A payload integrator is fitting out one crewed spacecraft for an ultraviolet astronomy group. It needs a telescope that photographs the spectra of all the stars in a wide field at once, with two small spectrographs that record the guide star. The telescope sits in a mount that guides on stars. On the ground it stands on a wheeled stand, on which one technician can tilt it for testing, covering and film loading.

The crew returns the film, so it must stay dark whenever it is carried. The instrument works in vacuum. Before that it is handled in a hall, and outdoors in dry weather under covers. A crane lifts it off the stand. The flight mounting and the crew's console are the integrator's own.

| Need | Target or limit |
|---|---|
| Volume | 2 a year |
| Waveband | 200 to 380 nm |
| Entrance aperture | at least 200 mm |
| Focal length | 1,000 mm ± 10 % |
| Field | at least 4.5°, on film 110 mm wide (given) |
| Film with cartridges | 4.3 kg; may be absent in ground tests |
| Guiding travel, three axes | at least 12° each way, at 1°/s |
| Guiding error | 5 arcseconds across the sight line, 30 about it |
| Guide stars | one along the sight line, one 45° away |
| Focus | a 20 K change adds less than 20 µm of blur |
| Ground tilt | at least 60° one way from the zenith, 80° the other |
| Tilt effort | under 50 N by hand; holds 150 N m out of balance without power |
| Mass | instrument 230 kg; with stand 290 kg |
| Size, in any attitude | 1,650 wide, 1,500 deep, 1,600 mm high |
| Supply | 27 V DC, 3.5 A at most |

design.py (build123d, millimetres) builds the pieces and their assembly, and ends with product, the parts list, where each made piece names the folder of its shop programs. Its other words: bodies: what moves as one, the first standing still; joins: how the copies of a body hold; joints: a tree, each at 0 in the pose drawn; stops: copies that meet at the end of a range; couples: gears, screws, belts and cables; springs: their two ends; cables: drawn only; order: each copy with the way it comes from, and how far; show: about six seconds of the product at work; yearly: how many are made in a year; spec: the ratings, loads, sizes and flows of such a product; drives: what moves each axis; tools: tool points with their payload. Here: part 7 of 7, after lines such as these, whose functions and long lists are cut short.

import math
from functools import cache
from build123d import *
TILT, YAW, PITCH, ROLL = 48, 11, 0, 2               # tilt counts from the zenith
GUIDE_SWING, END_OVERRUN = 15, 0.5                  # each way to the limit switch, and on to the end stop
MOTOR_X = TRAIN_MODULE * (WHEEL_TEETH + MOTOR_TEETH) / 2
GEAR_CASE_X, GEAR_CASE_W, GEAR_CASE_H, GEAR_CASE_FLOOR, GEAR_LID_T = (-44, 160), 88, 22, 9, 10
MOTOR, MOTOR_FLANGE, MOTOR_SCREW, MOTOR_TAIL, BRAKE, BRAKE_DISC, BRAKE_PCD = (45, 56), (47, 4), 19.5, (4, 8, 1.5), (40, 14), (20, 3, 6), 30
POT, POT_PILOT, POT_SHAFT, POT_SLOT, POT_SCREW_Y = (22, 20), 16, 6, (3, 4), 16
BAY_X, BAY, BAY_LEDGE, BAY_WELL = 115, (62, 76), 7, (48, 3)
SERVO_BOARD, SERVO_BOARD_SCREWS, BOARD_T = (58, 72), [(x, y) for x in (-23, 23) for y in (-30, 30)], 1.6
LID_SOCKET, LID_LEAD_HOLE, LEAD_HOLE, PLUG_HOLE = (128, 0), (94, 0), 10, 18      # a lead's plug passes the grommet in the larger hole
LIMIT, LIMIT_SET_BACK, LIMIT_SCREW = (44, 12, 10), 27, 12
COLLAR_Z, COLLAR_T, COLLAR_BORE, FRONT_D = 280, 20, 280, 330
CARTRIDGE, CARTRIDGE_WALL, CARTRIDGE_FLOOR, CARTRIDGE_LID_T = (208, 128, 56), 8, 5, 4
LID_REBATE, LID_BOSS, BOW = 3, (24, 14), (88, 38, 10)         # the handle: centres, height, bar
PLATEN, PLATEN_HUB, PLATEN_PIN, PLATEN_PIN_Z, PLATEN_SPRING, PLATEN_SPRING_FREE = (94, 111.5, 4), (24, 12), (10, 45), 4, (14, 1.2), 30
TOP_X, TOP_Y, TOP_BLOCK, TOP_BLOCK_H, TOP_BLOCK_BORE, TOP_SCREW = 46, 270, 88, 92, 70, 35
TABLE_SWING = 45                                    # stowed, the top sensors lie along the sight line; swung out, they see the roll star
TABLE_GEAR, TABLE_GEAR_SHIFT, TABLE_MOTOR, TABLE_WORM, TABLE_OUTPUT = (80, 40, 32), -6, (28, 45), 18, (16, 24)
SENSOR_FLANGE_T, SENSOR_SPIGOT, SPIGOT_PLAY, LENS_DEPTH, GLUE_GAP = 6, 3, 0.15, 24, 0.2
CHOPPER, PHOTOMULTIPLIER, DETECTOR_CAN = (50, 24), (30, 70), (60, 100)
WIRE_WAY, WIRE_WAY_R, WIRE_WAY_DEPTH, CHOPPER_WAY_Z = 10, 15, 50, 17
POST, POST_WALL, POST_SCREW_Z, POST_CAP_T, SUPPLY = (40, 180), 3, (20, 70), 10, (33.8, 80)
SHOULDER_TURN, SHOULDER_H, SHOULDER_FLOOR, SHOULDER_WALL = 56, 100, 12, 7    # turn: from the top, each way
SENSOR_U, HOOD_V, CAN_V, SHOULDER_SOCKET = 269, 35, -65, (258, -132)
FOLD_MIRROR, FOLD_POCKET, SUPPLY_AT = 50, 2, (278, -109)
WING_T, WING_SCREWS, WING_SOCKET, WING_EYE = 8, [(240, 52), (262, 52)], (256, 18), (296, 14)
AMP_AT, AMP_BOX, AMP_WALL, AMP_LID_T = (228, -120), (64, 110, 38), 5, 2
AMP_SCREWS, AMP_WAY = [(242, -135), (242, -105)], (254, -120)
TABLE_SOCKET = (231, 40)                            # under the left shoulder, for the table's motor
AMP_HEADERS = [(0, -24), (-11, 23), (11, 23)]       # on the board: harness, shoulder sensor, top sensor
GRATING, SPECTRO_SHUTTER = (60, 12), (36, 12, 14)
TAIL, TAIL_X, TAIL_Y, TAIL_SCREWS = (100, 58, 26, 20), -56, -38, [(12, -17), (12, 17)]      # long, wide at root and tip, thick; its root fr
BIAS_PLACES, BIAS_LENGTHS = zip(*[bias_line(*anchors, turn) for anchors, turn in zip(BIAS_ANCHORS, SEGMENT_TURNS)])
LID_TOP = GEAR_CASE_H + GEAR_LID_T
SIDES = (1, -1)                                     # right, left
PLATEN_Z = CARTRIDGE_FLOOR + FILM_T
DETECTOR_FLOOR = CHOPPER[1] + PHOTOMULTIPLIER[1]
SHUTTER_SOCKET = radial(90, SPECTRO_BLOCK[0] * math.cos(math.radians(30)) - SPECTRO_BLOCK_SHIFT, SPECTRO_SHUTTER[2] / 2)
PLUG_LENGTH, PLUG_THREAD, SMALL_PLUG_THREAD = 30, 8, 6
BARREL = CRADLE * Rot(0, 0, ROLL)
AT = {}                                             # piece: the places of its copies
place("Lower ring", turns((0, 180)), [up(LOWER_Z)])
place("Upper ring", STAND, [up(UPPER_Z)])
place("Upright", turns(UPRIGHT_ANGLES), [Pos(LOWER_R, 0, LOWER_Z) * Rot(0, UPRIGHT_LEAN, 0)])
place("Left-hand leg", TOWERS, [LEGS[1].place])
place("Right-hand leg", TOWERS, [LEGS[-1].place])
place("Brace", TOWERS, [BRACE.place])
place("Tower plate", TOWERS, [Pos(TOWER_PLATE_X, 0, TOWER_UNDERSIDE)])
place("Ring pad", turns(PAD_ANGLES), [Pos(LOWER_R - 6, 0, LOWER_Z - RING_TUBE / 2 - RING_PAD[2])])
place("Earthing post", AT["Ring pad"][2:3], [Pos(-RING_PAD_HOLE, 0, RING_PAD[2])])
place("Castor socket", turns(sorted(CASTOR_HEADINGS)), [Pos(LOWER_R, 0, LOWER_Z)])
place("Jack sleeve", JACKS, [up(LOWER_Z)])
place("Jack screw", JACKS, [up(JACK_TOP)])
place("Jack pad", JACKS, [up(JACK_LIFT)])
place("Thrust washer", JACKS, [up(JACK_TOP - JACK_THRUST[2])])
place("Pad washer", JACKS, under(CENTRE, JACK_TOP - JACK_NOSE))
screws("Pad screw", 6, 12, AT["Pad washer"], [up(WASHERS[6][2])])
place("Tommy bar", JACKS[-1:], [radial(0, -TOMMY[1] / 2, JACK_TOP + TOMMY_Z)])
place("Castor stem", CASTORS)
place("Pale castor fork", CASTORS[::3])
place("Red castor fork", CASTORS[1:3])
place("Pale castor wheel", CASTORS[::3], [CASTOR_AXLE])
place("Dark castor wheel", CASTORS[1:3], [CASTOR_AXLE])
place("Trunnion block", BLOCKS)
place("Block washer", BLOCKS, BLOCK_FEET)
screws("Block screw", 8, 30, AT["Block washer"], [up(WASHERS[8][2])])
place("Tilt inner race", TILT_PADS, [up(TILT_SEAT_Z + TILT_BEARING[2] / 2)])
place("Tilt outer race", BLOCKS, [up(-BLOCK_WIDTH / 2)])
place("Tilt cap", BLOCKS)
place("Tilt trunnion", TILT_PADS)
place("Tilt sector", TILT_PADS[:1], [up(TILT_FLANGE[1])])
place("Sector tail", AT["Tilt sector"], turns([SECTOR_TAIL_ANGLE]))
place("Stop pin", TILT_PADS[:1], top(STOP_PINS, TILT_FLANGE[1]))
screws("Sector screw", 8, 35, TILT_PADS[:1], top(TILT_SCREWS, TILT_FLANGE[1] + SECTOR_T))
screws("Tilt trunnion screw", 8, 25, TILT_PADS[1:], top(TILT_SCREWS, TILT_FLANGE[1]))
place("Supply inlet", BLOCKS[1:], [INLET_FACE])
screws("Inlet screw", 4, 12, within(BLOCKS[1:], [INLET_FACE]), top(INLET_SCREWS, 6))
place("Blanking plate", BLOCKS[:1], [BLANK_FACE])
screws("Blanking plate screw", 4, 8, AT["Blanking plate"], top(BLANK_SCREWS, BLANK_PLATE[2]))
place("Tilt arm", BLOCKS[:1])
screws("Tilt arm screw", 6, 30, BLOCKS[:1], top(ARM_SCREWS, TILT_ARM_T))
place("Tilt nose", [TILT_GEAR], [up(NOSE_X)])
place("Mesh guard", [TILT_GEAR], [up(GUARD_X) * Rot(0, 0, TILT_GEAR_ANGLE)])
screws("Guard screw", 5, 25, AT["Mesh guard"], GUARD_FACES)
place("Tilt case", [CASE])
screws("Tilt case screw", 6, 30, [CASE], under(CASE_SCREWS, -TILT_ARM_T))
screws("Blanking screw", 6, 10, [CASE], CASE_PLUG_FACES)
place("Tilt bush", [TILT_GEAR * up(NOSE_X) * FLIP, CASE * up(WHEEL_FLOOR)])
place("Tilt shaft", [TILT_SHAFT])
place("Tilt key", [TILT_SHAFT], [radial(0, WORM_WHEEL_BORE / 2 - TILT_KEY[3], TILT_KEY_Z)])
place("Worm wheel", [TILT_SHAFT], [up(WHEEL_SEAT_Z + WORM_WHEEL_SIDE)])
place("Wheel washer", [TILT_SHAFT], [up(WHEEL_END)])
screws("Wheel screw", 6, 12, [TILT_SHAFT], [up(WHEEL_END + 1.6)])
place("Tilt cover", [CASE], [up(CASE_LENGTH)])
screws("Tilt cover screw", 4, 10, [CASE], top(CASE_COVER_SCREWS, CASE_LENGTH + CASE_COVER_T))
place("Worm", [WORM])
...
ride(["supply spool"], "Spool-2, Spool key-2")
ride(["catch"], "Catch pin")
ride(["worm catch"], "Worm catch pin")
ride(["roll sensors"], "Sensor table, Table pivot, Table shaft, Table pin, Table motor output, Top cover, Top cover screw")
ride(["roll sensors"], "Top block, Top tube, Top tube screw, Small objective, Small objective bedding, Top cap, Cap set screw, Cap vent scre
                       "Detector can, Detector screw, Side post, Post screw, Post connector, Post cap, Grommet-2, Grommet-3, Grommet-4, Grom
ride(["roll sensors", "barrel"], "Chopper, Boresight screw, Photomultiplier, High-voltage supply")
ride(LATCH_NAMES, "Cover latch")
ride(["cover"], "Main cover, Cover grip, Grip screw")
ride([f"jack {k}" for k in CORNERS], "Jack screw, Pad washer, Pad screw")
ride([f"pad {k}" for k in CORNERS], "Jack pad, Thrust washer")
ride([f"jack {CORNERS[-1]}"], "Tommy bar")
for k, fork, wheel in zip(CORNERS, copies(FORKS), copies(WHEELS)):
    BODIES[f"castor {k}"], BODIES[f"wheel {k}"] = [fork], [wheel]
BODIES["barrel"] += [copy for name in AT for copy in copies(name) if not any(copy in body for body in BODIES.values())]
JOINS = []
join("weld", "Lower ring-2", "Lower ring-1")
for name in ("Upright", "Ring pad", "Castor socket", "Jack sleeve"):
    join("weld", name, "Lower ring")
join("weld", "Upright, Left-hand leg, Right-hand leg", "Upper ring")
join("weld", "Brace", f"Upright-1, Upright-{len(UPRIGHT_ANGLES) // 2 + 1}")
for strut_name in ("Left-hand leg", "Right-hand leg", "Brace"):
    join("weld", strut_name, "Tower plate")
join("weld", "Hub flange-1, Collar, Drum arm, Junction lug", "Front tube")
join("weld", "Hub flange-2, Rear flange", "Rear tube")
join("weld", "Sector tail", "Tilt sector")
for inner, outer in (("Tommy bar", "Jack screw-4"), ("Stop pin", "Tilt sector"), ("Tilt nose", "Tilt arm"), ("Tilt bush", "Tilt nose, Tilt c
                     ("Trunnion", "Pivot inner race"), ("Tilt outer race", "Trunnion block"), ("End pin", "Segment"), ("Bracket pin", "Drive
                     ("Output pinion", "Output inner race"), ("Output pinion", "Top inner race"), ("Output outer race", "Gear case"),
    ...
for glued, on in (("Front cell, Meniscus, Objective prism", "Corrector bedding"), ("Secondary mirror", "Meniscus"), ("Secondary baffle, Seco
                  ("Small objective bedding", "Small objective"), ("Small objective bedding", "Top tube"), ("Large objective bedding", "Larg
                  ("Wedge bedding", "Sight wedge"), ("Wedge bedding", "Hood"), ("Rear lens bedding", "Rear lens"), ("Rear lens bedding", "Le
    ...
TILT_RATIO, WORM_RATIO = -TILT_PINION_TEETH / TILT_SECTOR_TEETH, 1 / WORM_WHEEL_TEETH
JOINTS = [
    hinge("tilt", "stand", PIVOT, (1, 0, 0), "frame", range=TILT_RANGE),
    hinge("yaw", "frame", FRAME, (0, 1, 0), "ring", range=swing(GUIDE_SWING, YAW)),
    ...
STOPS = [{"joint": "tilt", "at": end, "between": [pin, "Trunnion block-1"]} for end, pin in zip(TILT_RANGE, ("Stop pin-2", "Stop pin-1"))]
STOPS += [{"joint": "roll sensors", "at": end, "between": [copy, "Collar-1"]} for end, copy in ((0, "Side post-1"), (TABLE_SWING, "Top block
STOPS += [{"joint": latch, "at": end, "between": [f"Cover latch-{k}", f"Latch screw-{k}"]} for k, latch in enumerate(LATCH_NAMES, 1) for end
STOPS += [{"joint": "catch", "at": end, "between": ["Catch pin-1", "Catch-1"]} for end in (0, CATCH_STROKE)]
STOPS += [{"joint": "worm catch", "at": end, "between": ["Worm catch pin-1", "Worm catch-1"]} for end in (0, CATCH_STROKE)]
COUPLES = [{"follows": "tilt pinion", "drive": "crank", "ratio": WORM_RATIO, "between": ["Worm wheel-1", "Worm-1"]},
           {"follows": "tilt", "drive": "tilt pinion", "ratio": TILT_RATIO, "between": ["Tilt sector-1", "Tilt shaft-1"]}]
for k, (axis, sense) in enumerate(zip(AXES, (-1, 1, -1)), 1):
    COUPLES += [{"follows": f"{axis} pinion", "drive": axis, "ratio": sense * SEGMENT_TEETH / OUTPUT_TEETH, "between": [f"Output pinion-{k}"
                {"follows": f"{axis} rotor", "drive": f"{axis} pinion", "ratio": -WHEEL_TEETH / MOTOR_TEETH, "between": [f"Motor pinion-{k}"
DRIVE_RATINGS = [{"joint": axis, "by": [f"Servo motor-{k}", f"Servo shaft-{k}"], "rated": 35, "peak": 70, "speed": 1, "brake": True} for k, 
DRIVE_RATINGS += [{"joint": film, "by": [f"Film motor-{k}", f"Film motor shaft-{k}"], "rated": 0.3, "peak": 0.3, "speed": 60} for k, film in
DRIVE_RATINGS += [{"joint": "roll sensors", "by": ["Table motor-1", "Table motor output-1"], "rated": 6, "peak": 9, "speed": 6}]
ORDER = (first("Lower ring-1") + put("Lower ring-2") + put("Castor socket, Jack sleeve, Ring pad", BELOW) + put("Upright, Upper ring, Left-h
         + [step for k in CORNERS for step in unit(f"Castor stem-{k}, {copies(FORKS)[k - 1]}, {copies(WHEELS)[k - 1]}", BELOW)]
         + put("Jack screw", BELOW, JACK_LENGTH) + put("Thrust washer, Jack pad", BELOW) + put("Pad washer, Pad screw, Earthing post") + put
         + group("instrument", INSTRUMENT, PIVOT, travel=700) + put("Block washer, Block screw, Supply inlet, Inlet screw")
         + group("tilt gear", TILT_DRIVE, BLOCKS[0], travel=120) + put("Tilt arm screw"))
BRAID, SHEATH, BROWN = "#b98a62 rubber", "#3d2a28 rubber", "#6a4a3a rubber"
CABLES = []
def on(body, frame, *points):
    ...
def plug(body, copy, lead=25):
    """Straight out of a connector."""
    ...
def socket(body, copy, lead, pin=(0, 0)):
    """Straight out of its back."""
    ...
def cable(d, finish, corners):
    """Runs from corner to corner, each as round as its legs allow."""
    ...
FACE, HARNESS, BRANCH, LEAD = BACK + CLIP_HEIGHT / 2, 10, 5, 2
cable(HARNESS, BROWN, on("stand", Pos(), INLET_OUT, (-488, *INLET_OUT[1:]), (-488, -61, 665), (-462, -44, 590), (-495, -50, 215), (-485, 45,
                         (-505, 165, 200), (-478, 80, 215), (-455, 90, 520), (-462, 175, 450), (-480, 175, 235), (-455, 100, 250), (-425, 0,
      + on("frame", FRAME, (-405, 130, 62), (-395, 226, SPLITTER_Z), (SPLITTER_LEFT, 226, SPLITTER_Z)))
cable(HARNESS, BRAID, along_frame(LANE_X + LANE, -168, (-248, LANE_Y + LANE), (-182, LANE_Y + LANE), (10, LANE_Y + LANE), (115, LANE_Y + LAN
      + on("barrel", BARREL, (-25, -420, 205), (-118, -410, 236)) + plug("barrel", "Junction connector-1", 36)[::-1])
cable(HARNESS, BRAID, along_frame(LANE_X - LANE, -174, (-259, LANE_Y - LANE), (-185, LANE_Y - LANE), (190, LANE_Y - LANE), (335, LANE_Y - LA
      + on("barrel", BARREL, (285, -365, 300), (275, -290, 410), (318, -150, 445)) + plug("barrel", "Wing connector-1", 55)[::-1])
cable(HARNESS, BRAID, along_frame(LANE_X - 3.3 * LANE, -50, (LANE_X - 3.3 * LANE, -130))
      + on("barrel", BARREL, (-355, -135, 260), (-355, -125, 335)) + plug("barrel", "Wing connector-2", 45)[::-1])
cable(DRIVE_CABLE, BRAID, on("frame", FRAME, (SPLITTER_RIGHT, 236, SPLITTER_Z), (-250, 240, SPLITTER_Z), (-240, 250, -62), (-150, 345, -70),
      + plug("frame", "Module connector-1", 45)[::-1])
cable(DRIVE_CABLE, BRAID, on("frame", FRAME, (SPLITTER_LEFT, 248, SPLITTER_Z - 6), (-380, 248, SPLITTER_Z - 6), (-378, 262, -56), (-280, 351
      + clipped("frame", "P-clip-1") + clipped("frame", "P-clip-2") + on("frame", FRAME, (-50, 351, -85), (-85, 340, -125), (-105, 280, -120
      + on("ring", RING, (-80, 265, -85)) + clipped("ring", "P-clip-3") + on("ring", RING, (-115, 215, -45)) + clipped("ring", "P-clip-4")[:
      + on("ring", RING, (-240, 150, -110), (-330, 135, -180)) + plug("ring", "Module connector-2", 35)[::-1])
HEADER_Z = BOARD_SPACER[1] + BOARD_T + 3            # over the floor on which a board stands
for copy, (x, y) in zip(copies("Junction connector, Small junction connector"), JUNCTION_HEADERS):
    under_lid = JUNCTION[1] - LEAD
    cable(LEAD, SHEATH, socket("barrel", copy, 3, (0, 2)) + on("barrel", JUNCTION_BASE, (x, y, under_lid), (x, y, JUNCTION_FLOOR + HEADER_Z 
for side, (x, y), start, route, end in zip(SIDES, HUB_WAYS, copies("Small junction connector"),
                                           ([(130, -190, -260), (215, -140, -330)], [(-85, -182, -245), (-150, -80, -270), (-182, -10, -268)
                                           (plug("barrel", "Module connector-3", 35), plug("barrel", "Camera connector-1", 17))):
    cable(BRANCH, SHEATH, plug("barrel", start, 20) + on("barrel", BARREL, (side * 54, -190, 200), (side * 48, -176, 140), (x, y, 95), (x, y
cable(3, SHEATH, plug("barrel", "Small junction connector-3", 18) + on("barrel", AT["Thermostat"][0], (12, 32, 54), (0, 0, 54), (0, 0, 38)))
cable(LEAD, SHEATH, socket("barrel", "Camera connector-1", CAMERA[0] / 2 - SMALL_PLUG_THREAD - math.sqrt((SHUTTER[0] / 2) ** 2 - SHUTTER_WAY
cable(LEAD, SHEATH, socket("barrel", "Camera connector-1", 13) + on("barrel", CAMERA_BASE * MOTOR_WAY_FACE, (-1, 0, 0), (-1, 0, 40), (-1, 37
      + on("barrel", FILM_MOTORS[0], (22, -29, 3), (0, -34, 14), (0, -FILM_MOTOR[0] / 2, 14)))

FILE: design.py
for k, side in enumerate(SIDES):
    wing, shoulder_plug, post, tail, shutter = (f"{name} connector-{k + 1}" for name in ("Wing", "Shoulder", "Post", "Drum", "Shutter"))

    def beside(*points):
        return on("barrel", BARREL, *[(side * x, y, z) for x, y, z in points])

    def on_deck(*points):
        return on("barrel", SHOULDERS[k], *[(u, side * v, z) for u, v, z in points])

    def to_amplifier(du, dv, z, header):
        """Down through the collar from that height, beside the middle of the hole."""
        u, v = AMP_WAY[0] + du, AMP_WAY[1] + dv
        return on_deck((u, v, z), (u, v, -2), (u, v, -40)) + on("barrel", AMPS[k], (*header, u - AMP_AT[0]), (*header, AMP_WALL + 1 + HEADER_Z))

    def at_post(*points):
        return on("roll sensors", POSTS[k], *points)

    # Spectrograph
    to_tail, to_motor, to_shutter = (([(112, -380, 200), (100, -430, 214)], [(146, -259, 218), (175.5, -248, 216)], [(105, -252, 218), (80, -215, 218), (90, -165, 238), (126, -124, 242), (155, -106, 244)]),
                                     ([(170, -345, 208), (236, -378, 216)], [(208, -186, 218), (206, -218, 217), (201, -227, 216)], [(248, -145, 218), (200, -112, 236), (163, -106, 244)]))[k]
    cable(BRANCH, (BRAID, SHEATH)[k], plug("barrel", f"Junction connector-{3 - k}", 22) + beside(*to_tail) + plug("barrel", tail, 20)[::-1])
    cable(3, SHEATH, socket("barrel", tail, TAIL[0] + 10, (-1.6, 0)) + beside(*to_motor))
    cable(3, SHEATH, socket("barrel", tail, TAIL[0] + 10, (1.6, 0)) + beside(*to_shutter) + plug("barrel", shutter, 14)[::-1])
    cable(LEAD, SHEATH, socket("barrel", shutter, SHUTTER_SOCKET.position.Y - SMALL_PLUG_THREAD - SPECTRO_SHUTTER[0] / 2))

    # In the shoulder
    (u, v), half, bore, divider = SUPPLY_AT, SUPPLY[0] / 2, WIRE_WAY_R + 2.5, CHOPPER[1] + 40
    cable(LEAD, SHEATH, socket("barrel", wing, 20, (-1, -side * 3)) + to_amplifier(0, -3, 15, AMP_HEADERS[0]))
    cable(LEAD, SHEATH, socket("barrel", wing, 16, (3, -side)) + on_deck((u - 4, -140, 17), (u - 4, v - half, 17)))
    cable(LEAD, SHEATH, socket("barrel", wing, 18, (-3, side)) + on_deck((244, -110, 60), (256, -76, 78), (256, -76, SHOULDER_H - SENSOR_SPIGOT)))
    cable(LEAD, SHEATH, socket("barrel", wing, 24, (1, side * 3)) + socket("barrel", shoulder_plug, 20, (0, -side * 2))[::-1])
    cable(LEAD, SHEATH, socket("barrel", shoulder_plug, 36, (0, side * 2)) + to_amplifier(3, 1, 30, AMP_HEADERS[2]))
    cable(LEAD, SHEATH, on("barrel", SENSOR_ROOMS[k + 2], (bore, -side * 1.3, divider), (bore, -side * 1.3, -24)) + on_deck((SENSOR_U + bore, v + half, 73)))
    cable(LEAD, SHEATH, on("barrel", SENSOR_ROOMS[k + 2], (bore, side * 1.3, divider), (bore, side * 1.3, -10), (bore, side * 1.3, -32)) + on_deck((252, -80, 64)) + to_amplifier(-2, 3, 62, AMP_HEADERS[1]))

    # To the top sensor, with a bow for the table's swing
    loop = ([(330, -140, 165), (318, -215, 100)], [(296, -150, 190), (280, -215, 100)])[k]
    eye, height = WING_EYE
    cable(BRANCH, BRAID, plug("barrel", shoulder_plug, 36) + on_deck(*loop, (eye, -205, height), (eye, -157, height), (334, -97, height), (334, 60, height), (345, 150, 25))
          + plug("roll sensors", post, 20)[::-1])
    mouth, can, supply = 11, -(TOP_BLOCK + POST[0]) / 2, POST[1] - SUPPLY[1] - 10
    chopper, tube, bend = -COLLAR_T - CHOPPER_WAY_Z, -COLLAR_T - DETECTOR_FLOOR, -COLLAR_T - DETECTOR_CAN[1] - 11
    cable(LEAD, SHEATH, socket("roll sensors", post, 10, (0, 2)) + at_post((4, 0, supply)))
    cable(LEAD, SHEATH, socket("roll sensors", post, 8, (1.5, -1)) + at_post((6, 0, -26), (6, 0, -70), (can + 40, 0, -70), (can + 40, 0, chopper), (can + CHOPPER[0] / 2, 0, chopper)))
    for y, start in ((-1.5, socket("roll sensors", post, 8, (-1.5, -1))), (1.5, at_post((mouth, 9, supply)))):
        cable(LEAD, SHEATH, start + at_post((mouth, 6 * y, -50), (can + 28, y, bend), (can, y, bend), (can, y, tube)))

# To the table's motor: through the left shoulder, then behind the collar
cable(LEAD, SHEATH, socket("barrel", "Wing connector-2", 12, (-3, 2))
      + on("barrel", SHOULDERS[1], (TABLE_SOCKET[0], 128, 20), (TABLE_SOCKET[0], -TABLE_SOCKET[1], 20)) + socket("barrel", "Table connector-1", 16)[::-1])
TABLE_LEAD_Y = 8 - TABLE_GEAR[1] / 2 - TABLE_MOTOR[1]
cable(3, SHEATH, plug("barrel", "Table connector-1", 17) + on("barrel", AT["Table motor"][0], *[(TABLE_WORM + TABLE_MOTOR[0] / 2 + out, TABLE_LEAD_Y, TABLE_GEAR[2] / 2) for out in (30, 0)]))

# In each servo module
for body, module, way in zip(CARRIERS, MODULES, MODULE_WAYS):
    (x, _), board_top, side = LID_LEAD_HOLE, BAY_LEDGE + BOARD_T, -way
    for across, route in (((-2.4, 0), [(x - 2.4, 0, LID_TOP + 18), (MOTOR_X + MOTOR[0] / 2, 0, LID_TOP + 18)]),
                          ((2.4, 0), [(x + 2.4, 0, LID_TOP + MOTOR[1] + 7), (MOTOR_X + BRAKE[0] / 2, 0, LID_TOP + MOTOR[1] + 7)]),
                          ((0, -side * 2.6), [(x, -side * 2.6, LID_TOP + 2), (x, -side * 2.6, LID_TOP + 14), (66, -side * 29, LID_TOP + 14), (30, -side * 29, LID_TOP + 14), (POT[0] / 2 - 2, -side * 6, LID_TOP + 14)]),
                          ((0, side * 2.6), [(x, side * 2.6, LID_TOP + 2), (x, side * 2.6, LID_TOP + 14), (x, side * 54, LID_TOP + 14), (x, side * 54, -15), (60, side * LIMIT_SET_BACK, -15), (LIMIT[0] / 2, side * LIMIT_SET_BACK, -15)])):
        cable(2.5, SHEATH, on(body, module, (x + across[0], across[1], board_top), *route))
    x, z = LID_SOCKET[0], GEAR_CASE_H - 4           # the socket's lead lies in a loop, so that it is plugged in with the bay open
    cable(LEAD, SHEATH, on(body, module, (x - 3, 0, LID_TOP - PLUG_THREAD), (x - 3, 0, z), (x - 20, -26, z), (x + 12, -26, z), (x + 2, 0, z), (x + 2, 0, board_top + 3)))

product = {
    "name": "Ultraviolet observatory on its handling stand",
    "yearly": 2,
    "pieces": PIECES,
    "bodies": BODIES,
    "joins": JOINS,
    "joints": JOINTS,
    "stops": STOPS,
    "couples": COUPLES,
    "drives": DRIVE_RATINGS,
    "tools": [{"on": "Camera body-1", "at": spot(CASSETTE, (0, 0, CARTRIDGE[2] / 2)), "payload_kg": 4.3}],
    "springs": [{"copy": "Platen spring-1", "from": ["barrel", spot(CASSETTE, (0, 0, PLATEN_Z + PLATEN_HUB[1]))], "to": ["barrel", spot(CASSETTE, (0, 0, CARTRIDGE[2] - LID_BOSS[1]))]},
                *[{"copy": copy, "from": [near, spot(place_of(copy))], "to": [far, spot(place_of(copy), (0, 0, length))]}
                  for copy, near, far, length in zip(copies("Yaw spring, Pitch spring, Roll spring"), CARRIERS, ("ring", "cradle", "cradle"), BIAS_LENGTHS)]],
    "cables": CABLES,
    "order": ORDER,
    "show": [{"move": {"crank": -20 / TILT_RATIO / WORM_RATIO}, "seconds": 1.5, "steady": True}, {"move": {"roll sensors": TABLE_SWING}, "seconds": 0.7},
             {"move": {"yaw": -GUIDE_SWING - YAW + 2}, "seconds": 1.2}, {"move": {"pitch": GUIDE_SWING - 2}, "seconds": 0.8}, {"move": {"roll": 2 - GUIDE_SWING}, "seconds": 0.8},
             {"move": {"yaw": 0, "pitch": 0, "roll": 0, **{film: 360 for film in FILMS}}, "seconds": 1.2}],
    "spec": {"grams": 260000, "volts": 27},         # 205 kg for the observatory, and an estimate of 55 kg for the stand
}
